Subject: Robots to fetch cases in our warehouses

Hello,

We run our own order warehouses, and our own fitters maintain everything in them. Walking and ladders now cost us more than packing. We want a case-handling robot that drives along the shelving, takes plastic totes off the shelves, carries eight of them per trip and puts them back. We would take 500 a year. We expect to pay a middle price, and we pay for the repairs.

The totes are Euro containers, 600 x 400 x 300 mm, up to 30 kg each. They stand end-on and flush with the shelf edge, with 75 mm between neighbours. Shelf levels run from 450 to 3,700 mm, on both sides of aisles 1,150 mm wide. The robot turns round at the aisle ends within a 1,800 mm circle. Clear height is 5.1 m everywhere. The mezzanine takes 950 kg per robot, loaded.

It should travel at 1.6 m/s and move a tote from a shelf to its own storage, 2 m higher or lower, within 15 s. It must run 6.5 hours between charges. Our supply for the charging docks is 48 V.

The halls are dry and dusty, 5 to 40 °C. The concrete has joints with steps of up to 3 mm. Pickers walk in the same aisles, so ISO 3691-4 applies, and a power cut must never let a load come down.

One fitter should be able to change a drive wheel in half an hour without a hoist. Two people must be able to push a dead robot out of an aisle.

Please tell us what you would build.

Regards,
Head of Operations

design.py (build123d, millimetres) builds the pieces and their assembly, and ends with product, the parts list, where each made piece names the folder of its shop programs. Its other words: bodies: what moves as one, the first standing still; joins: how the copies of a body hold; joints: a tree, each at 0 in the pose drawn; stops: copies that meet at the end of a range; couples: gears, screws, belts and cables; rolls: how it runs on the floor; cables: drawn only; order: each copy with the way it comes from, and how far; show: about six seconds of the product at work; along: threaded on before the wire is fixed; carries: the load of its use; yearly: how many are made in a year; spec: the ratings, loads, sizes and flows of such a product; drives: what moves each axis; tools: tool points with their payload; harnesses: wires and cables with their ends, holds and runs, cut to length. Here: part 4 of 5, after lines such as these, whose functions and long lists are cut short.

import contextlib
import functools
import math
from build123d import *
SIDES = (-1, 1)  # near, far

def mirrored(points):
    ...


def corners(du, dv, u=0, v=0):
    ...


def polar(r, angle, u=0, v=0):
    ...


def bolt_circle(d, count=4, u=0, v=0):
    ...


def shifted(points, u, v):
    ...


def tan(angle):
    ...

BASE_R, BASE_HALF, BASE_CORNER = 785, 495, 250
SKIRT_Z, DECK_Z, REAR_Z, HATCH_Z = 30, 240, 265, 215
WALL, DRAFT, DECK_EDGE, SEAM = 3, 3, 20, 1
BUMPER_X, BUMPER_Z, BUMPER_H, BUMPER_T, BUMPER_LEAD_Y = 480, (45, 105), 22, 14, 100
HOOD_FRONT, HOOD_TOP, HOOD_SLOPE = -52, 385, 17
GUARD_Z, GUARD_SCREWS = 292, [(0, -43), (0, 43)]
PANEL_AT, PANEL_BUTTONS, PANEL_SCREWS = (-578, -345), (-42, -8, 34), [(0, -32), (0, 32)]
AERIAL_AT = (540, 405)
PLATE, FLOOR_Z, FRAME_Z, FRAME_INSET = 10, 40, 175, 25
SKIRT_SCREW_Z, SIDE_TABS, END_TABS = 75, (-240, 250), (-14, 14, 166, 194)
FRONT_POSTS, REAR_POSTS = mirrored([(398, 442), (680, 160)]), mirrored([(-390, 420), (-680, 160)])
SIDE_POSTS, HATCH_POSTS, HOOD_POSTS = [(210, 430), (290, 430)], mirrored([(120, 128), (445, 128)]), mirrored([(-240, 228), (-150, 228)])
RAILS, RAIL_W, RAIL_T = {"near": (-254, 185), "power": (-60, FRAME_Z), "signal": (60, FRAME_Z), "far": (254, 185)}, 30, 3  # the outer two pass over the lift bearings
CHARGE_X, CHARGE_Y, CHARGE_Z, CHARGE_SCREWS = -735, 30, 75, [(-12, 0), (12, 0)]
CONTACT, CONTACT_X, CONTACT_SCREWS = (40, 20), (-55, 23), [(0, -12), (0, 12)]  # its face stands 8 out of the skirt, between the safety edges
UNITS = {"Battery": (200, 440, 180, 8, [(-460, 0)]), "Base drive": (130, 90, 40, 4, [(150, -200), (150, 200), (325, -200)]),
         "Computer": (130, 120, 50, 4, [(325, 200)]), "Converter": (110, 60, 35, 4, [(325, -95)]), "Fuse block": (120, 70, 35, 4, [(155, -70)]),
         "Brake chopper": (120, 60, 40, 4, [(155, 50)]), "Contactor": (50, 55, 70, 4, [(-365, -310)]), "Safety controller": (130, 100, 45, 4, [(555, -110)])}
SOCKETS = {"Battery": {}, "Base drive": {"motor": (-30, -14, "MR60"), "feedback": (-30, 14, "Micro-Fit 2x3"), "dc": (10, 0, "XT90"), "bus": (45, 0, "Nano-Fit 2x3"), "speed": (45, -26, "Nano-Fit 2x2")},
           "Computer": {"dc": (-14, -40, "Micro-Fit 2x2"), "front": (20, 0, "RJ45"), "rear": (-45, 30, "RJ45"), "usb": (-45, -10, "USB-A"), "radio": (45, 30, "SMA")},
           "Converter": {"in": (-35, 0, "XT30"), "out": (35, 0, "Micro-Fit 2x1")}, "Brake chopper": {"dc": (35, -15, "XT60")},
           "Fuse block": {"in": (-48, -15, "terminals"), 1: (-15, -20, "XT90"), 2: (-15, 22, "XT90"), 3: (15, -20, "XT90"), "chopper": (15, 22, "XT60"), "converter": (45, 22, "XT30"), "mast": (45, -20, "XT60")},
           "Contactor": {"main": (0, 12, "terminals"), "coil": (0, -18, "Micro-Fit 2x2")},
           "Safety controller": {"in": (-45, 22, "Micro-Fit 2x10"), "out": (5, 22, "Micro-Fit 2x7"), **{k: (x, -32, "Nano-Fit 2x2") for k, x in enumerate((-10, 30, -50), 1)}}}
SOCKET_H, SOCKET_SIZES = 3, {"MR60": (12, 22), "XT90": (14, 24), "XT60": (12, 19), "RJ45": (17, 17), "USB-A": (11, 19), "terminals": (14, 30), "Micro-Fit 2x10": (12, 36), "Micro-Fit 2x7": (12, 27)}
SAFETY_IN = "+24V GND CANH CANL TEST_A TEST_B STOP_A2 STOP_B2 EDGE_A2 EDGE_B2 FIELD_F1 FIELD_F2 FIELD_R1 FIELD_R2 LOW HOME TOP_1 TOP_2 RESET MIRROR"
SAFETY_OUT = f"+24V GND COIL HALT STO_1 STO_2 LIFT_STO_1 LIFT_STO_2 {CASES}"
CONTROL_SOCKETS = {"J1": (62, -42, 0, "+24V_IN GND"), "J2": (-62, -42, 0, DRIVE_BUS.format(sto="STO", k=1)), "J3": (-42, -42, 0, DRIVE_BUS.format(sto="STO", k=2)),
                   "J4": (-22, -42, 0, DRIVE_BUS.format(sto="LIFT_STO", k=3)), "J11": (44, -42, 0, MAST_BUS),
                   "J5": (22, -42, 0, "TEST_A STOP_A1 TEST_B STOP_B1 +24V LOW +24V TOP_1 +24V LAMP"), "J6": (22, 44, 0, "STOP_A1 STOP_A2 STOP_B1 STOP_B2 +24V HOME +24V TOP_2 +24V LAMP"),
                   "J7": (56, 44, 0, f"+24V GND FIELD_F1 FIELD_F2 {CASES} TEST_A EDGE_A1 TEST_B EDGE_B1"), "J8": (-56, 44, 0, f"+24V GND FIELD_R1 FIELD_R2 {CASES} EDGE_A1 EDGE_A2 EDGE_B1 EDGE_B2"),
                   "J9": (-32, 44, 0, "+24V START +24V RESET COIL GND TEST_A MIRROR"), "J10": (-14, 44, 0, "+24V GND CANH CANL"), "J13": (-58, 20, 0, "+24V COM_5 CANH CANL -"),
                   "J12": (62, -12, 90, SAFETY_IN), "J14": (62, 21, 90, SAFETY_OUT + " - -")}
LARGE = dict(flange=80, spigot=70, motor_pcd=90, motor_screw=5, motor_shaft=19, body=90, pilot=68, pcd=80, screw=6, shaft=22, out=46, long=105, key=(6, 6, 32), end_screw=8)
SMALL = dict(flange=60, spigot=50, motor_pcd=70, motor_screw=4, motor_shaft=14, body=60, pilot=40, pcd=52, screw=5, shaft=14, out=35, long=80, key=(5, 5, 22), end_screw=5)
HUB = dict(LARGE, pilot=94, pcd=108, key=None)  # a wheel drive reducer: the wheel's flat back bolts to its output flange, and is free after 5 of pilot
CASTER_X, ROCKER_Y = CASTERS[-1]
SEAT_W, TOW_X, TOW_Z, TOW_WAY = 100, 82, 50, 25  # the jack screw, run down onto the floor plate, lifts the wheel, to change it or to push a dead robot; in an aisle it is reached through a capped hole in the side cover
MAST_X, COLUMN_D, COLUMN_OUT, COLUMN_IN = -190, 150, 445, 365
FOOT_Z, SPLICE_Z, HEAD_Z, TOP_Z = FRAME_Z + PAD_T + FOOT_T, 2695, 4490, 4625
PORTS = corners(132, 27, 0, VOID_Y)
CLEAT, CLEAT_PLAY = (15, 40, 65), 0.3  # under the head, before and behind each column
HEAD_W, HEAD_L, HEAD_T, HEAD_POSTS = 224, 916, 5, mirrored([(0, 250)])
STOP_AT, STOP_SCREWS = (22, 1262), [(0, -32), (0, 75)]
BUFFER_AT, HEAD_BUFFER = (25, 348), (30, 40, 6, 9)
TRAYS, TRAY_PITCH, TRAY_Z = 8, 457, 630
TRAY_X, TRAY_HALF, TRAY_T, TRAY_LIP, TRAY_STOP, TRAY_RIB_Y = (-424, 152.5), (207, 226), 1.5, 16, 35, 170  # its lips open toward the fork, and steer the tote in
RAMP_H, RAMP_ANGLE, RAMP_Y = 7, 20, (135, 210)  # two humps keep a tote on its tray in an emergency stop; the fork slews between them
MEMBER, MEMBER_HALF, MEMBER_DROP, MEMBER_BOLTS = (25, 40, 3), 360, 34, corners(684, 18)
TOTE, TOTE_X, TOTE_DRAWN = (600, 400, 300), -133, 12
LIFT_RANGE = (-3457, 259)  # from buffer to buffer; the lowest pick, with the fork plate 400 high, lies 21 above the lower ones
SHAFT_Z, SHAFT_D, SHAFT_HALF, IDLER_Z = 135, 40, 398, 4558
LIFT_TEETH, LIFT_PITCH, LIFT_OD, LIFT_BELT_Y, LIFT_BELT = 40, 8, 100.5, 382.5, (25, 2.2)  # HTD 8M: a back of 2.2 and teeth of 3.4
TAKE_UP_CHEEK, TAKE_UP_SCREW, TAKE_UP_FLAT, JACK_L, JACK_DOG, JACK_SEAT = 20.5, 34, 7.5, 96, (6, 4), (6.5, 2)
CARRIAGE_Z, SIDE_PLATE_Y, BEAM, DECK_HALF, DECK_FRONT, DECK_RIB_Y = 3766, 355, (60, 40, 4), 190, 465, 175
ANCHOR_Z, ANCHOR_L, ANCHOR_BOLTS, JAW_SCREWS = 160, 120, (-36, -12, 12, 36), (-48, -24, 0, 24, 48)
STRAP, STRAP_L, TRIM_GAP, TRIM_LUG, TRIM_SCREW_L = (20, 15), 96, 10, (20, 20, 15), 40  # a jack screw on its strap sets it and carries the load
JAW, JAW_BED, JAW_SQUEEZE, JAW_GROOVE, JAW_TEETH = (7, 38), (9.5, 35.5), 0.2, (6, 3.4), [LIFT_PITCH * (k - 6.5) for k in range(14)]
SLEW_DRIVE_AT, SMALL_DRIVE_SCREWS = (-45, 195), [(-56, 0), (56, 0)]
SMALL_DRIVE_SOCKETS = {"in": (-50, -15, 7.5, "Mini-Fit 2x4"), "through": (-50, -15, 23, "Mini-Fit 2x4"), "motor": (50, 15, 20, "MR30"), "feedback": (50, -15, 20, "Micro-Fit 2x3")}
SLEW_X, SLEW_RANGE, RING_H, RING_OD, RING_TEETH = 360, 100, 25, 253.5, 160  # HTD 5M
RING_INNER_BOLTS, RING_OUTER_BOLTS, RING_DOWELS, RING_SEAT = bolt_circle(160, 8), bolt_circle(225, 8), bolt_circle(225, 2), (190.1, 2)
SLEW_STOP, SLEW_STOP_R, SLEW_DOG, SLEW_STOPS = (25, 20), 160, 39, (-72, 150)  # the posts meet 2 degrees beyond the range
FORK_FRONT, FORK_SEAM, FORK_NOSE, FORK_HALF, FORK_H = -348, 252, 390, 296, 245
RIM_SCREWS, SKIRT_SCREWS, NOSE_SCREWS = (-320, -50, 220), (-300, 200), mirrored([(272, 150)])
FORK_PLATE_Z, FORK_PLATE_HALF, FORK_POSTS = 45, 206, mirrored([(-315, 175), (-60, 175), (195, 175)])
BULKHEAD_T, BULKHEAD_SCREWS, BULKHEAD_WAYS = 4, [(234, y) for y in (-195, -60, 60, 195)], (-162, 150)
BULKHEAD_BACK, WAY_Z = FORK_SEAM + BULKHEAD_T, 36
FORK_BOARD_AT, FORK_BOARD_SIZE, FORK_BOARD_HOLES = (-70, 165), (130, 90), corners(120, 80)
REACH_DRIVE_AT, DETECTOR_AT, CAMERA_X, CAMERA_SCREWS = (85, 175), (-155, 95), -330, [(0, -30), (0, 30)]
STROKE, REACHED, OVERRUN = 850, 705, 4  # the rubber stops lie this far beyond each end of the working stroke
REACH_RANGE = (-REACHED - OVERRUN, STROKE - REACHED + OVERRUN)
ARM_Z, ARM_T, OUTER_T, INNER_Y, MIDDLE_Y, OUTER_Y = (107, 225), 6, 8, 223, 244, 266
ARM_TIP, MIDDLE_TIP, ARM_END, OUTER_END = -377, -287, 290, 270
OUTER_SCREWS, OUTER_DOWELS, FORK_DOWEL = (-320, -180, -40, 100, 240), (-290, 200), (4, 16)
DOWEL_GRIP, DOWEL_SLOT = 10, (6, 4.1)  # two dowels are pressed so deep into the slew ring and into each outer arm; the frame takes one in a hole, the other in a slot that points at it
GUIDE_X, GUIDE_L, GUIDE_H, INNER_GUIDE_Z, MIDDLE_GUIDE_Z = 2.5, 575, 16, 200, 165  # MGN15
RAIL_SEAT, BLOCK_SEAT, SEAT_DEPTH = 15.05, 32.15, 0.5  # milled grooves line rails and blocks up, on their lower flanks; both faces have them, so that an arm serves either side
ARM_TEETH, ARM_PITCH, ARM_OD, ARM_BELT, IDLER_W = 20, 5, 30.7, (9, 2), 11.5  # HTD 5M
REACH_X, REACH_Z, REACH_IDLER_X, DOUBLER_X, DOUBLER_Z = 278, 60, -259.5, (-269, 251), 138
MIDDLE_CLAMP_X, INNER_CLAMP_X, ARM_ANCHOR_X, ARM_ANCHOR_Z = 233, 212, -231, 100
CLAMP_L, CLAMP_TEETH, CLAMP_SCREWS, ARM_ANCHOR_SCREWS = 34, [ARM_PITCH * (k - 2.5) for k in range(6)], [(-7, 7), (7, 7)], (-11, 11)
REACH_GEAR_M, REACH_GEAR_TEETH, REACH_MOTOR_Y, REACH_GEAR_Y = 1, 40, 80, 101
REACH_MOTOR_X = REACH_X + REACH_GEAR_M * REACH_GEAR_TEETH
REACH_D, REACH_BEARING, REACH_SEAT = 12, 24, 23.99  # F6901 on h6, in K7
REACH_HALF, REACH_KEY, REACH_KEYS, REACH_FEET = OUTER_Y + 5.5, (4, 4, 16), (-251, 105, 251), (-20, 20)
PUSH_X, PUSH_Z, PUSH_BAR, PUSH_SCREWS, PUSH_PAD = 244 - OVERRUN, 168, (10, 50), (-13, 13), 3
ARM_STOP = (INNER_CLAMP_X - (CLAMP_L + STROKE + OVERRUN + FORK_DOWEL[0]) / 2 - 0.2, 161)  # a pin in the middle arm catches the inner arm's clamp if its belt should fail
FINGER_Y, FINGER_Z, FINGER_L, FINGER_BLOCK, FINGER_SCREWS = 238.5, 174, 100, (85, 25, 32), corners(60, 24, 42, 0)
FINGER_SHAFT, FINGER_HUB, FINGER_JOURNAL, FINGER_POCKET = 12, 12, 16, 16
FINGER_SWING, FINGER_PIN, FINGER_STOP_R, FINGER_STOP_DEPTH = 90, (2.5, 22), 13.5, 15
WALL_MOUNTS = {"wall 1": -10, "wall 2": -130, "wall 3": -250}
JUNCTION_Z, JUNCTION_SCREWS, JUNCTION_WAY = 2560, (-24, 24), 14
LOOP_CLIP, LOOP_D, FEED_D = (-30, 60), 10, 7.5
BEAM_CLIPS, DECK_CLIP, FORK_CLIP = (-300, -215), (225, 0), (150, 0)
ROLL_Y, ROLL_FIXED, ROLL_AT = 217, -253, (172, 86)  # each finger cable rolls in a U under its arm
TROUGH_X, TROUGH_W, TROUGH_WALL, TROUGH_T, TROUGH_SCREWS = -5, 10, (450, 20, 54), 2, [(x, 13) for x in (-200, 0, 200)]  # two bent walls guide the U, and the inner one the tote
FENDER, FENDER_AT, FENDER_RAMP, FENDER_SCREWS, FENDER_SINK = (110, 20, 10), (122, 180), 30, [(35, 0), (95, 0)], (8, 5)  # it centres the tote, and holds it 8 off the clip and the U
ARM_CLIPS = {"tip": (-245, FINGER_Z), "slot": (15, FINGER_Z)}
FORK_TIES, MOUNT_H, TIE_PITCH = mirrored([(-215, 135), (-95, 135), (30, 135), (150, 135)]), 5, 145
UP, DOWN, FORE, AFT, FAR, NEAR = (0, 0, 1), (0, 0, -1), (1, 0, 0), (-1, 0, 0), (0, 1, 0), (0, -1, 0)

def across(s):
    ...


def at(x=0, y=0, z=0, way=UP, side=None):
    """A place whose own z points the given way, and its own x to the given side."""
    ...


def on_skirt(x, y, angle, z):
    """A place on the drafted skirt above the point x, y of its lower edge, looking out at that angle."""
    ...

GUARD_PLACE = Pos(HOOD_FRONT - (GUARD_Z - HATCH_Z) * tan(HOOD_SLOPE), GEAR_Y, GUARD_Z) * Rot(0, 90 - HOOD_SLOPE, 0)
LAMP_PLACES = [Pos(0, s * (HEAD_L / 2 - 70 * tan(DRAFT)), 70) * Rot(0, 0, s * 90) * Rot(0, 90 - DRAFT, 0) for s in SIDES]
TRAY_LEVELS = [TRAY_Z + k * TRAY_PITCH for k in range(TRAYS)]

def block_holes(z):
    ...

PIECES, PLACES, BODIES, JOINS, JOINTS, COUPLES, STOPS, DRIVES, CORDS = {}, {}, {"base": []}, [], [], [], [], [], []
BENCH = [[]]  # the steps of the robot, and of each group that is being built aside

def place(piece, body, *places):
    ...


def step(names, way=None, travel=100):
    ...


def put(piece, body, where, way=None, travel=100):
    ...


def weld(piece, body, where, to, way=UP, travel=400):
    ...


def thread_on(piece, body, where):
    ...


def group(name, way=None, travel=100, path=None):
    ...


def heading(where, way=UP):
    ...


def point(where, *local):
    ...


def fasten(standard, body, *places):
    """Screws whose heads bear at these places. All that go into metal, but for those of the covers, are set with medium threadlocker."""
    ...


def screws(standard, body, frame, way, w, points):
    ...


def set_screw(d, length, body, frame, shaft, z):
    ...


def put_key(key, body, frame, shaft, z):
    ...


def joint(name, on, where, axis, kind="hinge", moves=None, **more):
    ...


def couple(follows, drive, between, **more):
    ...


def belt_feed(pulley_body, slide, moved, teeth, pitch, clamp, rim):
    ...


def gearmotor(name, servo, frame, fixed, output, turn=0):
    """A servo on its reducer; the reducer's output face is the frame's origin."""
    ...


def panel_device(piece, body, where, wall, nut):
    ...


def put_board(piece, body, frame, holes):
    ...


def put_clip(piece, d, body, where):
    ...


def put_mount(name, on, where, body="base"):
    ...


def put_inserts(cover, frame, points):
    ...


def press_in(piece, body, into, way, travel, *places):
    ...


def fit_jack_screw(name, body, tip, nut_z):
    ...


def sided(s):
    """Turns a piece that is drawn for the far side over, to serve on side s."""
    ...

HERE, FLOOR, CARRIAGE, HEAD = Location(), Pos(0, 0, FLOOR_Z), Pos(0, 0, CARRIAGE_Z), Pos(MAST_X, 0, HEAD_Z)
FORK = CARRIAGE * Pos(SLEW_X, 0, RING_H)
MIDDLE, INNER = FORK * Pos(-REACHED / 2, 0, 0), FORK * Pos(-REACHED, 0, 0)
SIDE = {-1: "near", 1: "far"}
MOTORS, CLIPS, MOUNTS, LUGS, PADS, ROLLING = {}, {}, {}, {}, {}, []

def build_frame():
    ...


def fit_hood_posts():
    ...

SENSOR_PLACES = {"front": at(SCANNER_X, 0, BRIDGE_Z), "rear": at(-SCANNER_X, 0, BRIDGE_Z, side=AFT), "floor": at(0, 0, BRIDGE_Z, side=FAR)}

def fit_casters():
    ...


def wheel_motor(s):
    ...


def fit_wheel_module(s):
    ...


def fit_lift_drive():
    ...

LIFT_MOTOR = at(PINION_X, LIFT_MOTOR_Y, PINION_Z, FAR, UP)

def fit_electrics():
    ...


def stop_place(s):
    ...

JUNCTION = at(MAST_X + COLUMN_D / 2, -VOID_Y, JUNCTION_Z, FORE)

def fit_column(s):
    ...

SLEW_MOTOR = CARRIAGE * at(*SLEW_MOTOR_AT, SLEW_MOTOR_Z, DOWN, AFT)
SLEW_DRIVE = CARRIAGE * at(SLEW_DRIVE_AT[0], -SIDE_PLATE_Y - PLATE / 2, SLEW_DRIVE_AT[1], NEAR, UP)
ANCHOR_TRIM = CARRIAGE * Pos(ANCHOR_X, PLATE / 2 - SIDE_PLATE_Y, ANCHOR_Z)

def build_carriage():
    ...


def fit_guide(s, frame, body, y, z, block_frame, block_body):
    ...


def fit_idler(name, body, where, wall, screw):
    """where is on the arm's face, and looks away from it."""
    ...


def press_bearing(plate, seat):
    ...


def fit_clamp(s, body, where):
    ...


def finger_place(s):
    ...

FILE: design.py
def build_inner_arm(s):
    finger, axis, housing = f"{SIDE[s]} finger", finger_place(s), INNER * Pos(ARM_TIP, s * FINGER_Y, FINGER_Z) * sided(s)
    put("Inner arm", "inner arms", INNER * Pos(0, s * INNER_Y, 0))
    fit_guide(s, INNER, "inner arms", INNER_Y, INNER_GUIDE_Z, MIDDLE, f"{SIDE[s]} middle arm")
    fit_clamp(s, "inner arms", INNER * Pos(INNER_CLAMP_X, s * (INNER_Y + ARM_T / 2), DOUBLER_Z + ARM_OD / 2))
    for name, (x, z) in {**ARM_CLIPS, "roll": ROLL_AT}.items():
        face = -s if name == "roll" else s
        CLIPS[f"{SIDE[s]} {name}"] = put_clip("Finger clip", 4, "inner arms", INNER * at(x, s * INNER_Y + face * ARM_T / 2, z, across(face), (face, 0, 0)))
    fender = INNER * at(FENDER_AT[0], s * (INNER_Y - ARM_T / 2), FENDER_AT[1], across(-s))
    put("Arm fender", "inner arms", fender, across(-s), 20)
    screws("ISO4762 M4x10", "inner arms", fender, UP, FENDER[2] - FENDER_SINK[1], FENDER_SCREWS)
    with group(f"{finger} unit", path=[[-5, 0, 0], [0, s * 80, 0]]):
        holder = put("Finger block", "inner arms", housing)
        stop = put("Finger pin", "inner arms", housing * at(FINGER_STOP_DEPTH, *polar(FINGER_STOP_R, -s * FINGER_SWING / 2), AFT), AFT, 25)
        JOINS.append([stop, holder, "press"])
        with group(f"{finger} motor", FORE, 110):
            MOTORS[finger] = step(place("Finger motor", "inner arms", axis * Pos(0, 0, -26.5)) + place("Finger motor shaft", finger, axis * Pos(0, 0, -26.5)))
            shaft = put("Finger shaft", finger, axis, AFT, 20)
            set_screw(3, 5, finger, axis, 3, -22)
        screws("ISO4026 M4x4", "inner arms", housing, FAR, 11.95, [(38, 0)])
        blade = put("Finger", finger, axis * Pos(0, 0, 4.3), AFT, 20)
        pin = put("Finger pin", finger, axis * at(0, 1 - FINGER_HUB, 4.3, FAR), UP, 30)
        JOINS.extend([pin, other, "press"] for other in (blade, shaft))
    screws("ISO7380 M3x12", "inner arms", housing, NEAR, -FINGER_BLOCK[1] / 2 - ARM_T, FINGER_SCREWS)
    joint(finger, "inner arms", axis, (-s, 0, 0), range=[0, FINGER_SWING])
    STOPS.extend({"joint": finger, "at": angle, "between": [blade, stop]} for angle in (0, FINGER_SWING))
    DRIVES.append({"joint": finger, "by": MOTORS[finger], "rated": 0.5, "peak": 0.8, "speed": 200})


def build_arms():
    """Each middle arm is pulled by a belt from the cross shaft; a second belt on it, held to the outer arm, moves the inner arm twice as far."""
    joint("reach", "fork", FORK * Pos(0, 0, INNER_GUIDE_Z), AFT, "slide", "inner arms", range=REACH_RANGE)  # the whole stroke serves the shelves; toward a tray the controller stops at 718
    put("Push bar", "inner arms", INNER * Pos(PUSH_X, 0, PUSH_Z))
    shaft = lambda y, way=FAR: FORK * at(REACH_X, y, REACH_Z, way)
    joint("reach shaft", "fork", shaft(0), FAR)
    middle_face, outer_face = MIDDLE_Y - ARM_T / 2, OUTER_Y - OUTER_T / 2
    for s in SIDES:
        middle, out, inward = f"{SIDE[s]} middle arm", across(s), across(-s)
        joint(middle, "fork", FORK * Pos(0, s * MIDDLE_Y, MIDDLE_GUIDE_Z), AFT, "slide", range=[end / 2 for end in REACH_RANGE])
        with group(f"{SIDE[s]} inner arm", out):
            build_inner_arm(s)
        screws("ISO7380 M4x16", "inner arms", INNER, out, s * (INNER_Y + ARM_T / 2), [(PUSH_X, PUSH_Z + z) for z in PUSH_SCREWS])
        with group(middle, out):
            plate = put("Middle arm", middle, MIDDLE * Pos(0, s * MIDDLE_Y, 0))
            press_in("Fork dowel", middle, plate, inward, 20, MIDDLE * at(ARM_STOP[0], s * (MIDDLE_Y + ARM_T / 2 - 2 * SEAT_DEPTH), ARM_STOP[1], inward))
            fit_guide(s, MIDDLE, middle, MIDDLE_Y, MIDDLE_GUIDE_Z, FORK, "fork")
            fit_clamp(s, middle, MIDDLE * Pos(MIDDLE_CLAMP_X, s * (MIDDLE_Y + ARM_T / 2), REACH_Z + ARM_OD / 2))
            idlers = [fit_idler(f"{SIDE[s]} {end} doubler", middle, MIDDLE * at(x, s * middle_face, DOUBLER_Z, inward), ARM_T, "ISO7380 M5x25") for end, x in zip(("tip", "tail"), DOUBLER_X)]
            belt = thread_on("Doubling belt", middle, MIDDLE * at(DOUBLER_X[0], s * (middle_face - IDLER_W / 2), DOUBLER_Z, FAR))
            anchor = FORK * Pos(ARM_ANCHOR_X, s * outer_face, ARM_ANCHOR_Z) * Rot(0, 0, 0 if s > 0 else 180)
            with group(f"{SIDE[s]} belt anchor", inward, 50):
                holder = put("Belt anchor", "fork", anchor)
                JOINS.append([put("Push pad", "fork", FORK * at(ARM_ANCHOR_X + CLAMP_L / 2, s * MIDDLE_Y, ARM_ANCHOR_Z, AFT), FORE, 10), holder, "glue"])
            reach_belt = thread_on("Reach belt", "fork", FORK * at(REACH_IDLER_X, s * (outer_face - IDLER_W / 2), REACH_Z, FAR))
        screws("Washer screw M3x10", middle, MIDDLE, out, s * (MIDDLE_Y + ARM_T / 2 - SEAT_DEPTH), block_holes(INNER_GUIDE_Z))
        y, r = s * (middle_face - IDLER_W / 2), (ARM_OD + ARM_BELT[1]) / 2
        CORDS.append({"d": 1, "finish": "black rubber", "through": [["fork", point(FORK, ARM_ANCHOR_X, y, DOUBLER_Z - r), AFT], [middle, point(MIDDLE, DOUBLER_X[0], y, DOUBLER_Z - r), AFT], [middle, point(MIDDLE, DOUBLER_X[0] - r, y, DOUBLER_Z), UP],
                                                                    [middle, point(MIDDLE, DOUBLER_X[0], y, DOUBLER_Z + r), FORE], ["inner arms", point(INNER, INNER_CLAMP_X, y, DOUBLER_Z + r), FORE]]})
        COUPLES.append({"follows": middle, "drive": "reach", "ratio": 0.5, "cable": True})
        couple(f"{SIDE[s]} tail doubler", f"{SIDE[s]} tip doubler", idlers[::-1], belt=belt)
        with group(f"{SIDE[s]} outer arm", out):
            plate = put("Outer arm", "fork", FORK * Pos(0, s * OUTER_Y, 0))
            press_in("Fork dowel", "fork", plate, DOWN, 20, *[FORK * at(x, s * OUTER_Y, PLATE + DOWEL_GRIP, DOWN) for x in OUTER_DOWELS])
            idler = fit_idler(f"{SIDE[s]} reach idler", "fork", FORK * at(REACH_IDLER_X, s * outer_face, REACH_Z, inward), OUTER_T, "ISO7380 M5x30")
            press_bearing(plate, shaft(s * (REACH_HALF - 6), out))
        screws("Washer screw M3x12", "fork", FORK, out, s * (OUTER_Y + OUTER_T / 2 - SEAT_DEPTH), block_holes(MIDDLE_GUIDE_Z))
        screws("ISO7380 M4x16", "fork", anchor, FAR, OUTER_T, [(x, 0) for x in ARM_ANCHOR_SCREWS])
        if s < 0:
            with group("reach shaft", FAR, 30):
                put("Reach shaft", "reach shaft", shaft(0))
                with group("reach motor plate", FAR, 220):
                    plate = put("Reach motor plate", "fork", FORK * Pos(REACH_MOTOR_X, REACH_MOTOR_Y + OUTER_T / 2, REACH_Z))
                    press_bearing(plate, shaft(REACH_MOTOR_Y + OUTER_T - 4.5))
                put_key(REACH_KEY, "reach shaft", shaft(0), REACH_D, REACH_KEYS[1])
                put("Reach gear", "reach shaft", shaft(REACH_GEAR_Y), FAR, 200)
                set_screw(4, 6, "reach shaft", shaft(REACH_GEAR_Y), REACH_D, 11)
                for end in SIDES:
                    pulley = shaft(end * (outer_face - IDLER_W / 2), across(end))
                    put_key(REACH_KEY, "reach shaft", shaft(0), REACH_D, REACH_KEYS[1 + end])
                    put("Reach pulley", "reach shaft", pulley, across(end), 50)
                    set_screw(4, 6, "reach shaft", pulley, REACH_D, -11)
        put("Shaft washer", "reach shaft", shaft(s * REACH_HALF, out), out, 10)
        fasten("ISO7380 M5x10", "reach shaft", shaft(s * (REACH_HALF + 1.2), out))
        couple(f"{SIDE[s]} reach idler", "reach shaft", [idler, f"Reach pulley-{SIDES.index(s) + 1}"], belt=reach_belt)
    strand = (IDLER_W / 2 - outer_face, REACH_Z + r)
    belt_feed("reach shaft", "near middle arm", "near middle arm", ARM_TEETH, ARM_PITCH, point(MIDDLE, MIDDLE_CLAMP_X, *strand), point(FORK, REACH_X, *strand))


REACH_MOTOR = FORK * at(REACH_MOTOR_X, REACH_MOTOR_Y, REACH_Z, FAR, UP)
REACH_DRIVE, FORK_BOARD = FORK * at(BULKHEAD_BACK, *REACH_DRIVE_AT, FORE, NEAR), FORK * at(BULKHEAD_BACK, *FORK_BOARD_AT, FORE)
DETECTOR = FORK * at(FORK_SEAM, *DETECTOR_AT, AFT)


def build_fork():
    joint("slew", "carriage", FORK, UP, moves="fork", range=[-SLEW_RANGE, SLEW_RANGE], after={"reach": -REACHED})  # the controller turns it only above the lift hood
    put("Fork frame", "fork", FORK)
    put("Slew stop", "fork", FORK * at(*polar(SLEW_STOP_R, SLEW_DOG), 0, DOWN), DOWN, 30)
    screws("ISO4762 M8x20", "fork", FORK, UP, PLATE, [polar(SLEW_STOP_R, SLEW_DOG)])
    for s in SIDES:
        CLIPS[f"{SIDE[s]} fixed"] = put_clip("Finger clip", 4, "fork", FORK * at(ROLL_FIXED, s * ROLL_Y, PLATE, side=(s, 0, 0)))
        for way in SIDES:
            wall = FORK * at(TROUGH_X, s * ROLL_Y + way * TROUGH_W / 2, PLATE, side=(way, 0, 0))
            put("Trough wall", "fork", wall, UP, 30)
            screws("ISO4762 M3x10", "fork", wall, UP, TROUGH_T, TROUGH_SCREWS)
    with group("arms", UP, 300):
        build_arms()
    screws("ISO7380 M4x20", "fork", FORK, DOWN, 0, mirrored([(x, OUTER_Y) for x in OUTER_SCREWS]) + [(REACH_MOTOR_X + x, REACH_MOTOR_Y + OUTER_T / 2) for x in REACH_FEET])
    joint("reach pinion", "fork", REACH_MOTOR, FAR)
    mesh = 180 / REACH_GEAR_TEETH
    with group("reach gearmotor", path=[[0, -40, 0], [0, 0, 200]]):
        gearmotor("reach", "Reach servo", REACH_MOTOR, "fork", "reach pinion", mesh)
    screws("ISO7380 M5x20", "fork", REACH_MOTOR, UP, OUTER_T, bolt_circle(SMALL["pcd"]))
    pinion = REACH_MOTOR * Pos(0, 0, REACH_GEAR_Y - REACH_MOTOR_Y) * Rot(0, 0, mesh)
    put("Reach pinion", "reach pinion", pinion, FAR, 40)
    set_screw(4, 6, "reach pinion", pinion, SMALL["shaft"], 11)
    couple("reach pinion", "reach shaft", ["Reach pinion-1", "Reach gear-1"], ratio=-1)
    DRIVES.append({"joint": "reach", "by": MOTORS["reach"], "rated": 300, "peak": 330, "speed": 1000, "brake": True})  # the current is limited to what belts and fingers bear
    with group("bulkhead", UP, 300):
        put("Bulkhead", "fork", FORK)
        put_board("Fork board", "fork", FORK_BOARD, FORK_BOARD_HOLES)
        put("Small drive", "fork", REACH_DRIVE, FORE, 40)
        screws("ISO7380 M4x8", "fork", REACH_DRIVE, UP, 3, SMALL_DRIVE_SCREWS)
        panel_device("Tote detector", "fork", DETECTOR, BULKHEAD_T, "Stem nut")
        put_mount("fork feed", "Bulkhead-1", FORK * at(BULKHEAD_BACK, 192, 145, FORE, UP), "fork")
        put_mount("far finger", "Bulkhead-1", FORK * at(BULKHEAD_BACK, 85, 122, FORE), "fork")
        for s in SIDES:
            JOINS.append([put("Push pad", "fork", FORK * at(FORK_SEAM, s * 170, PUSH_Z, FORE), AFT, 10), "Bulkhead-1", "glue"])
    screws("ISO4762 M4x12", "fork", FORK, UP, PLATE + BULKHEAD_T, BULKHEAD_SCREWS)
    step(place("Fork post", "fork", *[FORK * Pos(*p, PLATE) for p in FORK_POSTS]), UP, 50)
    screws("ISO7380 M4x20", "fork", FORK, DOWN, 0, FORK_POSTS)
    put("Fork camera", "fork", FORK * Pos(CAMERA_X, 0, PLATE), UP, 50)
    screws("ISO7380 M4x20", "fork", FORK, DOWN, 0, shifted(CAMERA_SCREWS, CAMERA_X, 0))
    put_mount("nose", "Fork frame-1", FORK * Pos(298, 164, PLATE), "fork")
    CLIPS["fork"] = put_clip("Cable clip", FEED_D, "fork", FORK * Pos(*FORK_CLIP, PLATE))


def close_fork():
    put("Fork plate", "fork", FORK * Pos(0, 0, FORK_PLATE_Z), AFT, 700)
    screws("ISO10642 M3x10", "fork", FORK, UP, FORK_PLATE_Z, FORK_POSTS)
    for s in SIDES:
        put(f"{SIDE[s].title()} fork panel", "fork", FORK, UP, 260)
        screws("ISO7380 M4x12", "fork", FORK, UP, FORK_H, [(x, s * OUTER_Y) for x in RIM_SCREWS])
        screws("ISO7380 M4x12", "fork", FORK, across(s), s * FORK_HALF, [(x, PLATE / 2) for x in SKIRT_SCREWS])
    put("Fork nose", "fork", FORK, FORE, 150)
    screws("ISO7380 M4x8", "fork", FORK, UP, FORK_H, NOSE_SCREWS)
    screws("ISO7380 M4x12", "fork", FORK, FORE, FORK_NOSE, [(0, PLATE / 2)])


def fit_head():
    with group("head", UP, 100):
        beam = put("Head beam", "base", HEAD)
        for p in HEAD_POSTS:
            weld("Head post", "base", HEAD * Pos(*p, HEAD_T), [beam])
        for p in corners(COLUMN_D + CLEAT[0] + 2 * CLEAT_PLAY, 2 * COLUMN_OUT - CLEAT[1]):
            weld("Head cleat", "base", HEAD * Pos(*p), [beam], DOWN)
        for _, y in mirrored([(0, LIFT_BELT_Y + s * TAKE_UP_CHEEK) for s in SIDES]):
            weld("Take-up cheek", "base", HEAD * Pos(0, y, HEAD_T), [beam])
        for s in SIDES:
            put_mount(f"{SIDE[s]} head", f"Take-up cheek-{3 + SIDES.index(s)}", HEAD * at(-24, s * (LIFT_BELT_Y + TAKE_UP_CHEEK + 3), 22, across(s), UP))
        step(place("Head buffer", "base", *[HEAD * at(*p, 0, DOWN) for p in mirrored([BUFFER_AT])]), DOWN, 20)
    screws("ISO4762 M10x30", "base", HEAD, UP, HEAD_T, mirrored(PORTS))
    for k, s in enumerate(SIDES, 1):
        name, where = f"{SIDE[s]} lift idler", at(MAST_X, s * LIFT_BELT_Y, IDLER_Z, across(-s), UP)
        _, idler = step(place("Lift idler sleeve", "base", where) + place("Lift idler", name, where), UP, 120)
        put("Take-up pin", "base", where, across(s))
        for end in SIDES:  # these jack the pin up to tension the belt
            fit_jack_screw(f"{SIDE[s]} belt's {SIDE[end]} jack screw", "base", HEAD * Pos(0, s * LIFT_BELT_Y + end * TAKE_UP_SCREW, HEAD_T - JACK_SEAT[1]), IDLER_Z + TAKE_UP_FLAT)
        joint(name, "base", where, FAR)
        # The belt is an open length whose two ends butt in the jaw; it is drawn as a closed loop
        couple(name, "lift shaft", [idler, f"Lift pulley-{k}"], belt=thread_on("Lift belt", "base", at(MAST_X, s * LIFT_BELT_Y, SHAFT_Z, FAR, UP)))
        anchor = CARRIAGE * Pos(MAST_X + LIFT_OD / 2, s * (SIDE_PLATE_Y + PLATE / 2), ANCHOR_Z) * sided(s)
        with group(f"{SIDE[s]} belt jaw", path=[[0, 0, 335], [0, -s * 60, 0]]):  # closed on the belt outside the column, then slid down behind the carriage
            put("Lift anchor", "carriage", anchor)
            put("Lift jaw", "carriage", anchor, AFT, 20)
            screws("ISO7380 M5x20", "carriage", anchor, AFT, -JAW[0], [(5, z) for z in JAW_SCREWS])
        if s < 0:
            put("Anchor strap", "carriage", ANCHOR_TRIM, FAR, 60)
        screws(f"ISO4762 M6x{35 if s < 0 else 20}", "carriage", anchor, NEAR, -PLATE - STRAP[1] * (s < 0), [(10, z) for z in ANCHOR_BOLTS])
        BENCH[-1][-1] = {"put": BENCH[-1][-1]["put"], "path": [[0, -s * 60, 0], [-200, 0, 0]]}
    tip = ANCHOR_TRIM * Pos(0, TRIM_LUG[1] / 2, STRAP_L / 2)
    with group("anchor's jack screw", path=[[0, 0, 30], [0, 55, 0], [-200, 0, 0]]):  # turned until both belts sound alike with the carriage level; then the strap's screws are tightened
        fasten(f"ISO4026 M6x{TRIM_SCREW_L}", "carriage", tip * Pos(0, 0, TRIM_SCREW_L))
        put("Nut M6", "carriage", tip * Pos(0, 0, TRIM_GAP + TRIM_LUG[2]), DOWN)
    with group("head cover", UP, 160):
        put("Head cover", "base", HEAD)
        for where in LAMP_PLACES:
            panel_device("Status lamp", "base", HEAD * where, WALL, "Stem nut")
    screws("ISO7380 M5x10", "base", HEAD, UP, TOP_Z - HEAD_Z, HEAD_POSTS)


def fit_mast_devices():
    for s in SIDES:
        plate = Pos(MAST_X + STOP_AT[0], s * (COLUMN_OUT + 1), STOP_AT[1])
        with group(f"{SIDE[s]} stop button", across(s), 40):
            put("Stop plate", "base", plate)
            panel_device("Stop button", "base", stop_place(s), 2, "Button nut")
        screws("ISO7380 M4x8", "base", plate, across(s), s, STOP_SCREWS)
    put("Junction box", "base", JUNCTION, FORE, 40)
    screws("ISO4762 M4x10", "base", JUNCTION, UP, 5, [(0, y) for y in JUNCTION_SCREWS])

def tray_place(level):
    return Pos(MAST_X - (COLUMN_D + MEMBER[0]) / 2, 0, level)


def fit_trays():
    for k, level in enumerate(TRAY_LEVELS, 1):
        where = tray_place(level)
        with group(f"tray {k}", AFT, 250):
            member = put("Cross member", "base", where * Pos(0, 0, -MEMBER_DROP))
            ribs = [weld("Tray rib", "base", where * Pos(0, s * TRAY_RIB_Y, 0), [member]) for s in SIDES]
            weld("Tray", "base", where, ribs)
        screws("ISO4762 M6x12", "base", where * Pos(0, 0, -MEMBER_DROP), AFT, MEMBER[0] / 2 - MEMBER[2], MEMBER_BOLTS)


PANEL = Pos(*PANEL_AT, REAR_Z)


def fit_covers():
    for end, top, posts, turn in (("Front", DECK_Z, FRONT_POSTS, 0), ("Rear", REAR_Z, REAR_POSTS, 180)):
        with group(f"{end.lower()} cover", UP, 250, path=[[-15, 0, 0], [0, 0, 250]] * (end == "Rear")):  # the rear one slips over the charge contacts
            cover = put(f"{end} cover", "base", HERE)
            for piece in ("Lower bumper", "Upper bumper"):
                JOINS.append([put(piece, "base", Rot(0, 0, turn), heading(Rot(0, 0, turn), FORE), 330), cover, "glue"])
            if end == "Front":
                panel_device("Aerial", "base", Pos(*AERIAL_AT, DECK_Z), WALL, "Stem nut")
            else:
                put_inserts(cover, PANEL, PANEL_SCREWS)
        screws("ISO7380 M5x10", "base", HERE, UP, top, posts)
        for angle in (a for a in END_TABS if abs(a - turn) < 90):
            fasten("ISO7380 M5x10", "base", on_skirt(*polar(BASE_R, angle), angle, SKIRT_SCREW_Z))
    with group("switch panel", UP, 60):
        put("Switch panel", "base", PANEL)
        for piece, x in zip(("Push button", "Push button", "Isolator"), PANEL_BUTTONS):
            panel_device(piece, "base", PANEL * Pos(x, 0, 2), 2, "Button nut")
    screws("ISO7380 M3x6", "base", PANEL, UP, 2, PANEL_SCREWS)
    for s in SIDES:
        put(f"{SIDE[s].title()} side cover", "base", HERE, across(s), 250)
        screws("ISO7380 M5x10", "base", HERE, UP, DECK_Z, [(x, s * y) for x, y in SIDE_POSTS])
        fasten("ISO7380 M5x10", "base", *[on_skirt(x, s * BASE_HALF, s * 90, SKIRT_SCREW_Z) for x in SIDE_TABS])
        press_in("Jack cap", "base", f"{SIDE[s].title()} side cover-1", UP, 20, Pos(TOW_X, s * ROCKER_Y, DECK_Z))
    BENCH[-1].append({"put": place("Hatch", "base", HERE), "path": [[0, 0, 40], [900, 0, 0]]})
    screws("ISO7380 M5x10", "base", HERE, UP, HATCH_Z, HATCH_POSTS)
    BENCH[-1][-1]["travel"] = 40
    with group("lift hood", path=[[0, 0, 175], [500, 0, 0]]):
        put_inserts(put("Lift hood", "base", HERE), GUARD_PLACE, GUARD_SCREWS)
        put("Gear guard", "base", GUARD_PLACE, heading(GUARD_PLACE), 50)
        screws("ISO7380 M3x6", "base", GUARD_PLACE, UP, 2, GUARD_SCREWS)
    screws("ISO7380 M5x10", "base", HERE, UP, HOOD_TOP, HOOD_POSTS)


build_frame()
for side in SIDES:
    fit_wheel_module(side)
fit_casters()
fit_lift_drive()
fit_hood_posts()
fit_electrics()
for side in SIDES:
    fit_column(side)
with group("carriage", UP, 900):
    build_carriage()
    with group("fork", UP, 400):
        build_fork()
    FORK_BOLTS = screws("ISO4762 M6x20", "fork", FORK, UP, PLATE, RING_OUTER_BOLTS)
    close_fork()
STOPS += [{"joint": "lift", "at": LIFT_RANGE[0], "between": ["Buffer striker-1", "Lift buffer-1"]}, {"joint": "lift", "at": LIFT_RANGE[1], "between": ["Near carriage side-1", "Head buffer-1"]},
          {"joint": "reach", "at": REACH_RANGE[0], "between": ["Push bar-1", "Push pad-3"]}, {"joint": "reach", "at": REACH_RANGE[1], "between": ["Middle arm-1", "Push pad-1"]}]
fit_head()
fit_mast_devices()
fit_covers()
fit_trays()
for number, level in enumerate(TRAY_LEVELS, 1):
    stored = number < TRAYS
    tote = place("Tote", "base" if stored else "inner arms", tray_place(level) * (Pos(TOTE_X, 0, 0) if stored else Pos(TOTE_X + TOTE_DRAWN, 0, RAMP_H)))
    BENCH[-1].append({"put": tote, "path": [[0, 0, 45 if stored else 220], [-700, 0, 0]]})
    if stored:
        JOINS.append([tote[0], f"Tray-{number}", "rests"])


# ---------------------------------------------------------------- wiring
# 48 V, 78 A with every drive at its rating: battery (100 A fuse) > contactor > fuse block > wheel and lift drives (22 A, fused 30 each), chopper (15), mast (10).
# 48 V, 3 A: the battery's control outlet (5 A fuse) > isolator > the fuse block's control way > converter. The pack's main output is live only while this 24 V reaches its BMS.
# 48 V, 9 A: mast cable > junction box > hanging loop > slew drive (100 W at its speed) > through the slew bore > reach drive (400 W) > fork board (16 W). Slew and reach never run together.
# The signal sides of the drives and the BMS are isolated, and each returns by its own COM core and 0.5 A fuse, so no thin core lies in parallel with a power return.
# 48 V, 28 A: charge contacts > the battery's charge port. The BMS reports charge, temperature and the dock's voltage over CAN, and closes the port on the computer's word.
# 24 V, 3 A: converter > control board > safety controller, computer, BMS, scanners, lamps, limit switches, buttons.
# 24 V, 0.84 A: fork board > fingers, camera, detector; they take 0.58 A with both fingers on their stops.
# Each servo has a phase lead and a feedback lead to its drive, which also feeds its brake; each finger has one cable for motor and encoder.
# The safety controller alone makes the stop. It takes both scanners' OSSD pairs, both stop buttons on two test-pulsed channels, the safety edges on two more,
# the lift's limit and home switches, the reset button, the contactor's mirror contact, and the encoders of both wheels and the lift. HALT falls at once, and all five drives ramp down under power;
# STO follows at rest, when a wheel leaves its ramp, or after 2.5 s, and the brakes close (stop category 1). After a button or an edge, COIL then opens the contactor.
# The lift has its own pair, LIFT_STO, which also drops its brake: 0.3 s after HALT, and at once at a limit switch, above 550 mm/s, or above 100 mm/s downward under the home switch.
# From the wheels' speed and direction, CASE_A and CASE_B set both scanners' fields, measured from the safety edges: over 0.6 m/s forward, 2.6 m ahead; the same in reverse;
# up to 0.6 m/s and turning, 0.5 m at both ends; up to 0.1 m/s, 0.1 m, with a notch for the charger's contacts.
# With the fork up, it also caps the speed in reverse, so that the robot stops within the field on dusty concrete.
HARNESSES = []
CUT_LENGTHS = {
    "Battery": [60, 165, 165, 210, 320, 215, 200], "Charge": [79, 80, 80], "Battery data": [215, 95], "Safety inputs": [245], "Safety outputs": [310],
    "Near wheel speed": [170, 295], "Far wheel speed": [390, 295], "Lift speed": [210],
    "Near wheel feed": [160], "Near wheel bus": [270], "Far wheel feed": [305], "Far wheel bus": [310], "Lift feed": [265], "Lift bus": [280],
    "Chopper": [130], "Converter feed": [135], "Control feed": [130], "Computer": [140],
    "Near wheel phases": [160], "Near wheel feedback": [165], "Far wheel phases": [165], "Far wheel feedback": [170], "Lift phases": [225, 165, 188], "Lift feedback": [325, 158],
    "Slew phases": [210], "Slew feedback": [250], "Reach phases": [105], "Reach feedback": [155],
    "Front sensors": [315, 68, 140, 135, 135], "Front scanner data": [480, 140], "Rear sensors": [305, 490, 255, 140, 135, 135], "Rear scanner data": [168, 356, 350],
    "Floor camera": [220, 135], "Aerial": [235, 195], "Panel": [250, 150, 125, 125, 39, 90, 290, 75, 59, 47],
    "Near column": [90, 90, 245, 165, 180, 168, 375, 280, 95, 260, 95, 135, 485, 115, 125], "Far column": [360, 530, 120, 95, 260, 485, 115, 125],
    "Near head": [380, 95, 130, 160, 110], "Far head": [380, 95, 130, 160, 110],
    "Hanging loop": [2400, 74], "Fork feed": [290, 88, 305, 320, 290, 190, 75], "Fork board feed": [315], "Tote detector": [120], "Fork camera": [370, 155],
    "Near finger": [335, 172, 555, 94, 38.3, 95, 270, 54], "Far finger": [180, 315, 172, 555, 94, 38.3, 95, 270, 54],
}
COLOURS = {"+48V": "red", "+24V": "orange", "+24V_IN": "orange", "GND": "black", "CANH": "yellow", "CANL": "green"}
SPARE_COLOURS = ("brown", "blue", "white", "grey", "violet", "pink")
BASE_READY = MOUNTS["panel"][0]
HEAVY_PINS = {"amps": 13, "mm2": 1.5}  # Mini-Fit Plus HCS contacts
CAMERA_PINS = "+24V CANH GND CANL"  # pins 1 to 4 of an M8 plug to IEC 61076-2-104, as CANopen devices have them


def harness(name, after, ends, *runs, wires=(), cables=(), cover=None):
    """A run lists ends by name, holds, and points on its way. It lies straight between ties on one bar; the other lengths are in the cut list."""
    holds, lengths, laid = {}, iter(CUT_LENGTHS.get(name, ())), []
    bar = lambda item: isinstance(item, dict) and item.get("tie")
    for run in runs:
        via = []
        for item, following in zip(run, [*run[1:], None]):
            via.append(item)
            if isinstance(item, dict):
                via[-1] = next((key for key in holds if holds[key] == item), f"h{len(holds) + 1}")
                holds[via[-1]] = item
            if following and not isinstance(item, list):
                via.append(round(math.dist(item["at"], following["at"]) + 0.3, 1) if bar(item) and bar(item) == bar(following) else next(lengths, 0))
        laid.append({"via": via, "cover": cover} if cover else via)
    HARNESSES.append({"name": name, "after": after, "ends": ends, "holds": holds, "runs": laid, "wires": list(wires), "cables": list(cables)})


def link(name, after, a, b, *way, **more):
    harness(name, after, {"a": a, "b": b}, ["a", *way, "b"], **more)


def colour(net, k):
    return COLOURS.get(net, SPARE_COLOURS[k % len(SPARE_COLOURS)])


def wires(nets, size, amps, a="a", b="b", first=1, second=1):
    return [[net, f"{a}.{first + k}", f"{b}.{second + k}", f"{size} {colour(net, k)}", amps] for k, net in enumerate(nets.split())]


def fan_out(ref, size, amps, **pins):
    """The wires from a socket of the control board, so many pins to each end in turn."""
    nets, laid = CONTROL_SOCKETS[ref][3].split(), []
    for name, count in pins.items():
        laid += wires(" ".join(nets[len(laid):len(laid) + count]), size, amps, "board", name, len(laid) + 1)
    return laid


def cable(kind, d, nets="", amps=0.2, a="a", b="b", second=1, power=None, far_pins=None):
    far = (far_pins or nets).split()
    cores = [[net, str(1 + k), str(second + far.index(net)), *((f"{colour(net, k)} {power}", amps) if power and k < 2 else (colour(net, k), 0.1 if power else amps))] for k, net in enumerate(nets.split())]
    return [{"kind": kind, "d": d, "from": a, "to": b, **({"cores": cores} if cores else {"amps": amps})}]


def rounded(way):
    return [round(v, 3) + 0 for v in way]


def end(copy, by, where, local, out, row=None, **more):
    return {"on": copy, "by": by, "at": point(where, *local), "out": rounded(heading(where, out)), **({"row": rounded(heading(where, row))} if row else {}), **more}


def socket(unit, name, k=1, **more):
    (x, y, by), (_, _, height, _, places) = SOCKETS[unit][name], UNITS[unit]
    return end(f"{unit}-{k}", "ferrule" if by == "terminals" else by, FLOOR * Pos(*places[k - 1]), (x, y, height + SOCKET_H), UP, FAR, **more)


def drive_socket(k, name, **more):
    x, y, z, by = SMALL_DRIVE_SOCKETS[name]
    return end(f"Small drive-{k}", by, (SLEW_DRIVE, REACH_DRIVE)[k - 1], (x, y, z), (math.copysign(1, x), 0, 0), FAR, **more)


def control(ref, **more):
    return {"board": "Control board-1", "ref": ref, **more}


def fork_board(ref, **more):
    return {"board": "Fork board-1", "ref": ref, **more}


def rail_ties(rail, offset, d, first, last):
    spans, (y, z) = math.ceil(abs(last - first) / TIE_PITCH), RAILS[rail]
    return [{"tie": f"Cable rail-{list(RAILS).index(rail) + 1}", "at": [round(first + (last - first) * k / spans), y + offset, z + RAIL_T + d / 2], "along": FORE} for k in range(spans + 1)]


def mount_tie(name, d):
    copy, where = MOUNTS[name]
    return {"tie": copy, "at": point(where, 0, 0, MOUNT_H + d / 2), "along": rounded(heading(where, FORE))}


def fork_ties(s, offset, d):
    return [{"tie": "Fork frame-1", "at": point(FORK, x, y + offset, PLATE + d / 2), "along": FORE} for x, y in reversed(FORK_TIES) if s * y > 0]


def breakout(where, along):
    return {"at": where, "along": along}


def led(frame, *points):
    return [point(frame, *p) for p in points]


def wire_supply():
    after, fork = BASE_READY, breakout([-460, -335, 178], FAR)
    harness("Battery", after, {"battery": end("Battery-1", "SB175", HERE, (-460, -220, 178), NEAR, FORE), "outlet": end("Battery-1", "XT30", HERE, (-535, -220, 160), NEAR, FORE),
                               "isolator": end("Isolator-1", "ferrule", PANEL, (PANEL_BUTTONS[2], 0, -38), DOWN, FAR, pitch=7), "contactor": socket("Contactor", "main", pitch=16), "fuses": socket("Fuse block", "in", pitch=11)},
            ["battery", fork], [fork, [-490, -375, 176], [-535, -355, 178], "isolator"], ["outlet", [-540, -310, 166], "isolator"], [fork, [-425, -375, 182], [-375, -330, 178], "contactor"],
            [fork, [-415, -392, 205], [-345, -330, 215], mount_tie("battery", 18.6), [-325, -85, 195], *rail_ties("power", -5, 18.6, -250, 30), [75, -75, 194], [100, -100, 186], [106, -95, 150], "fuses"],
            wires=[["BAT", "battery.1", "contactor.1", "25 mm2 silicone red", 78], ["+48V", "contactor.2", "fuses.1", "25 mm2 silicone red", 78], ["GND", "battery.2", "fuses.2", "25 mm2 silicone black", 81],
                   ["OUTLET", "outlet.1", "isolator.1", "1 mm2 orange", 3], ["AUX", "isolator.2", "fuses.3", "1 mm2 orange", 3]], cover="braid")
    fork = breakout([-655, 0, 60], FORE)
    harness("Charge", after, {"battery": end("Battery-1", "XT90", HERE, (-560, 0, 70), AFT, FAR),
                              **{SIDE[s]: end(LUGS[s], "ring M8", HERE, (CHARGE_X + CONTACT_X[1], s * CHARGE_Y, CHARGE_Z), DOWN, FORE) for s in SIDES}},
            ["battery", fork], *[[fork, [-692, s * CHARGE_Y, 46], SIDE[s]] for s in SIDES],
            wires=[["CHARGE", "far.1", "battery.1", "6 mm2 red", 28], ["GND", "near.1", "battery.2", "6 mm2 black", 28]])
    link("Battery data", after, control("J13"), end("Battery-1", "Micro-Fit 2x2", HERE, (-360, 72, 184), FORE, FAR),
         [258, 56, 150], [228, 70, 182], *rail_ties("signal", 12, 4.4, 170, -260), cables=cable("4x0.25 screened cable", 4.2, CONTROL_SOCKETS["J13"][3].rstrip("-"), 0.05))
    link("Safety inputs", after, control("J12"), socket("Safety controller", "in"), [394, 20, 104], [420, 8, 112], [465, -28, 130], [498, -72, 138], wires=wires(SAFETY_IN, "AWG24", 0.2), cover="braid")
    link("Safety outputs", after, control("J14"), socket("Safety controller", "out"), [394, 52, 104], [420, 34, 116], [490, 0, 145], [548, -62, 142], wires=wires(SAFETY_OUT, "AWG24", 0.2), cover="braid")
    for k, (name, way) in enumerate((("Near wheel", [[215, -230, 126], [268, -233, 96], mount_tie("near speed", 4), [372, -239, 94], [420, -200, 112], [505, -168, 138]]),
                                     ("Far wheel", [[215, 150, 125], [300, 118, 100], [415, 124, 116], [444, 95, 142], mount_tie("far speed", 4), [470, -20, 168], [565, -110, 160]]),
                                     ("Lift", [[385, -205, 118], [420, -165, 112], [480, -146, 125]])), 1):
        link(f"{name} speed", after, socket("Base drive", "speed", k), socket("Safety controller", k, keyed="label"), *way, cables=cable("4x0.14 screened cable, twisted pairs", 4, "A_P A_N B_P B_N", 0.05))
    for k, (name, feed, bus) in enumerate((("Near wheel", [[150, -145, 140]], [[235, -100, 135]]), ("Far wheel", [[142, 0, 145], [155, 150, 145]], [[250, 30, 135], [205, 160, 140]]),
                                           ("Lift", [[205, -115, 150], [305, -180, 150]], [[312, -45, 130], [355, -160, 135]])), 1):
        link(f"{name} feed", after, socket("Fuse block", k, keyed="label"), socket("Base drive", "dc", k), *feed, wires=wires("+48V GND", "6 mm2", 22))
        link(f"{name} bus", after, control(f"J{k + 1}", keyed="label"), socket("Base drive", "bus", k), *bus, cables=cable("6x0.14 screened cable", 4.2, CONTROL_SOCKETS[f"J{k + 1}"][3], 0.05))
    link("Chopper", after, socket("Fuse block", "chopper"), socket("Brake chopper", "dc"), [180, -6, 130], wires=wires("+48V GND", "2.5 mm2", 10))
    link("Converter feed", after, socket("Fuse block", "converter", keyed="label"), socket("Converter", "in"), [245, -72, 115], wires=wires("+48V GND", "AWG18", 3))
    link("Control feed", after, socket("Converter", "out"), control("J1"), [375, -50, 110], wires=wires("+24V_IN GND", "AWG20", 3))
    link("Computer", after, control("J10"), socket("Computer", "dc"), [311, 120, 128], wires=wires("+24V GND CANH CANL", "AWG22", 1), cover="twisted")


def servo_leads(name, after, stator, flange, size, local, out, plugs, way):
    """Phase and feedback leads, side by side out of the servo's box; way gives the path of each."""
    gauge, amps = ("AWG18", 7) if size is SMALL else ("AWG12 silicone", 20)
    for k, (kind, plug) in enumerate(zip(("phases", "feedback"), plugs)):
        lead = end(stator, "lead", flange * Pos(size["flange"] / 2, 0, -size["long"]), local[k], out)
        link(f"{name} {kind}", after, lead, plug, *way(k), **({"cables": cable("6x0.14 screened cable", 4.2, "+5V GND DATA_P DATA_N BRAKE_P BRAKE_N", 0.4)} if k else {"wires": wires("U V W", gauge, amps), "cover": "braid"}))


def wire_servos():
    after, plugs = BASE_READY, lambda k: [socket("Base drive", name, k) for name in ("motor", "feedback")]
    for k, s in enumerate(SIDES, 1):
        servo_leads(f"{SIDE[s].title()} wheel", after, f"Wheel servo stator-{k}", wheel_motor(s), HUB, [(7, s * 14, -35 + s * v * 7) for v in SIDES], across(s), plugs(k),
                    lambda n: [[85 + s * SIDES[n] * 10, s * 232 + SIDES[n] * 12, 147]])
    servo_leads("Lift", after, "Lift servo stator-1", LIFT_MOTOR, LARGE, [(7, v * 7, -50) for v in SIDES], DOWN, plugs(3),
                lambda n: [[[-142, -190, 322], {"tie": "Hood post-3", "at": [-136.8, -228, 260], "along": UP}, [-115, -245, 205], *rail_ties("near", 1, 10.4, -30, 195), [255, -228, 200], [290, -215, 160]],
                           [[-120, -170, 318], [-98, -222, 240], *rail_ties("near", 12, 4.4, -25, 230), [280, -205, 160]]][n])
    box, plugs = [(14, 0, -35 + v * 7) for v in SIDES], lambda k: [drive_socket(k, name) for name in ("motor", "feedback")]
    servo_leads("Slew", "Slew stop-2", "Slew servo stator-1", SLEW_MOTOR, SMALL, [(7, v * 7, -50) for v in SIDES], DOWN, plugs(1),
                lambda n: led(CARRIAGE, *[[(-78, -322, 274), (-68, -348, 298)], [(-78, -308, 274), (-55, -340, 309)]][n]))
    servo_leads("Reach", "Fork camera-1", "Reach servo stator-1", REACH_MOTOR, SMALL, box[::-1], FORE, plugs(2), lambda n: led(FORK, *[[(305, -15, 145)], [(315, -40, 160), (290, -12, 188)]][n]))


def wire_base_sensors():
    after = BASE_READY
    for k, (name, s, ref, way) in enumerate((("front", 1, "J7", [[392, 105, 105], [420, 148, 108], [470, 150, 90], [540, 100, 52]]),
                                             ("rear", -1, "J8", [[258, 110, 150], [225, 232, 198], *rail_ties("far", -3, 6.6, 170, -250), [-305, 247, 196], [-350, 256, 176], [-540, 258, 90], [-598, 225, 52]])), 1):
        side = Rot(0, 0, 90 - s * 90)
        fork = breakout([s * 650, s * 85, 70], FORE)
        bumpers = {level: end(f"{level.title()} bumper-{k}", "JST PH 2", side, (math.sqrt((BASE_R - (z - SKIRT_Z) * tan(DRAFT)) ** 2 - BUMPER_LEAD_Y ** 2), BUMPER_LEAD_Y, z), AFT, FAR, keyed="either fits") for level, z in zip(("lower", "upper"), BUMPER_Z)}
        harness(f"{name.title()} sensors", after, {"board": control(ref, keyed="label"), "scanner": end(f"Scanner-{k}", "Micro-Fit 2x4", SENSOR_PLACES[name], (-30, 14, 24), AFT, FAR), **bumpers},
                ["board", *way, mount_tie(f"{name} sensors", 6.6), fork], [fork, *led(side, (675, 70, 100), (655, 30, 127)), "scanner"], [fork, "lower"], [fork, "upper"],
                wires=fan_out(ref, "AWG24", 0.2, scanner=8, lower=2, upper=2), cover="tape")
        way = [[375, 190, 182], [420, 180, 192], [470, 150, 170], [495, 60, 115], [520, -5, 58]] if s > 0 else [[272, 226, 178], [245, 232, 200], *rail_ties("far", -12, 5.2, 185, -235), [-340, 244, 182], [-440, 245, 70]]
        link(f"{name.title()} scanner data", after, socket("Computer", name, keyed="label"), end(f"Scanner-{k}", "RJ45", SENSOR_PLACES[name], (-30, -14, 24), AFT, FAR),
             *way, mount_tie(f"{name} data", 5.2), *[[-600, 215, 80], [-610, 70, 125]] * (s < 0), cables=cable("Cat6 patch cable", 5))
    link("Floor camera", after, socket("Computer", "usb"), end("Floor camera-1", "USB-C", SENSOR_PLACES["floor"], (0, -25, 24), NEAR, FORE),
         [272, 165, 170], [250, 85, 196], *rail_ties("signal", -10, 4.2, 205, 140), [90, 22, 170], cables=cable("USB cable", 4, amps=0.5))
    link("Aerial", after, socket("Computer", "radio"), end("Aerial-1", "SMA", Pos(*AERIAL_AT, DECK_Z), (0, 0, -10), DOWN, exit=NEAR),
         [376, 226, 170], [410, 222, 196], [445, 250, 185], mount_tie("aerial", 3), [450, 338, 178], [505, 335, 208], [536, 360, 220], cables=cable("RG174 coax", 2.8, amps=0))
    coil, buttons = breakout([-319, -288, 158], FAR), breakout([-590, -335, 190], UP)
    harness("Panel", after, {"board": control("J9"), "coil": socket("Contactor", "coil"),
                             **{name: end(f"Push button-{k + 1}", "Micro-Fit 2x1", PANEL, (PANEL_BUTTONS[k], 0, -23), DOWN, FAR, keyed="colour") for k, name in enumerate(("start", "reset"))}},
            ["board", [285, 70, 165], [245, 60, 198], *rail_ties("signal", 3, 5.4, 180, -245), [-325, 35, 178], *[mount_tie(name, 5.4) for name in WALL_MOUNTS], coil], [coil, [-350, -325, 150], "coil"],
            [coil, [-350, -360, 150], [-440, -365, 158], mount_tie("panel", 4.2), buttons], [buttons, "start"], [buttons, "reset"],
            wires=fan_out("J9", "AWG24", 0.2, start=2, reset=2, coil=4), cover="tape")
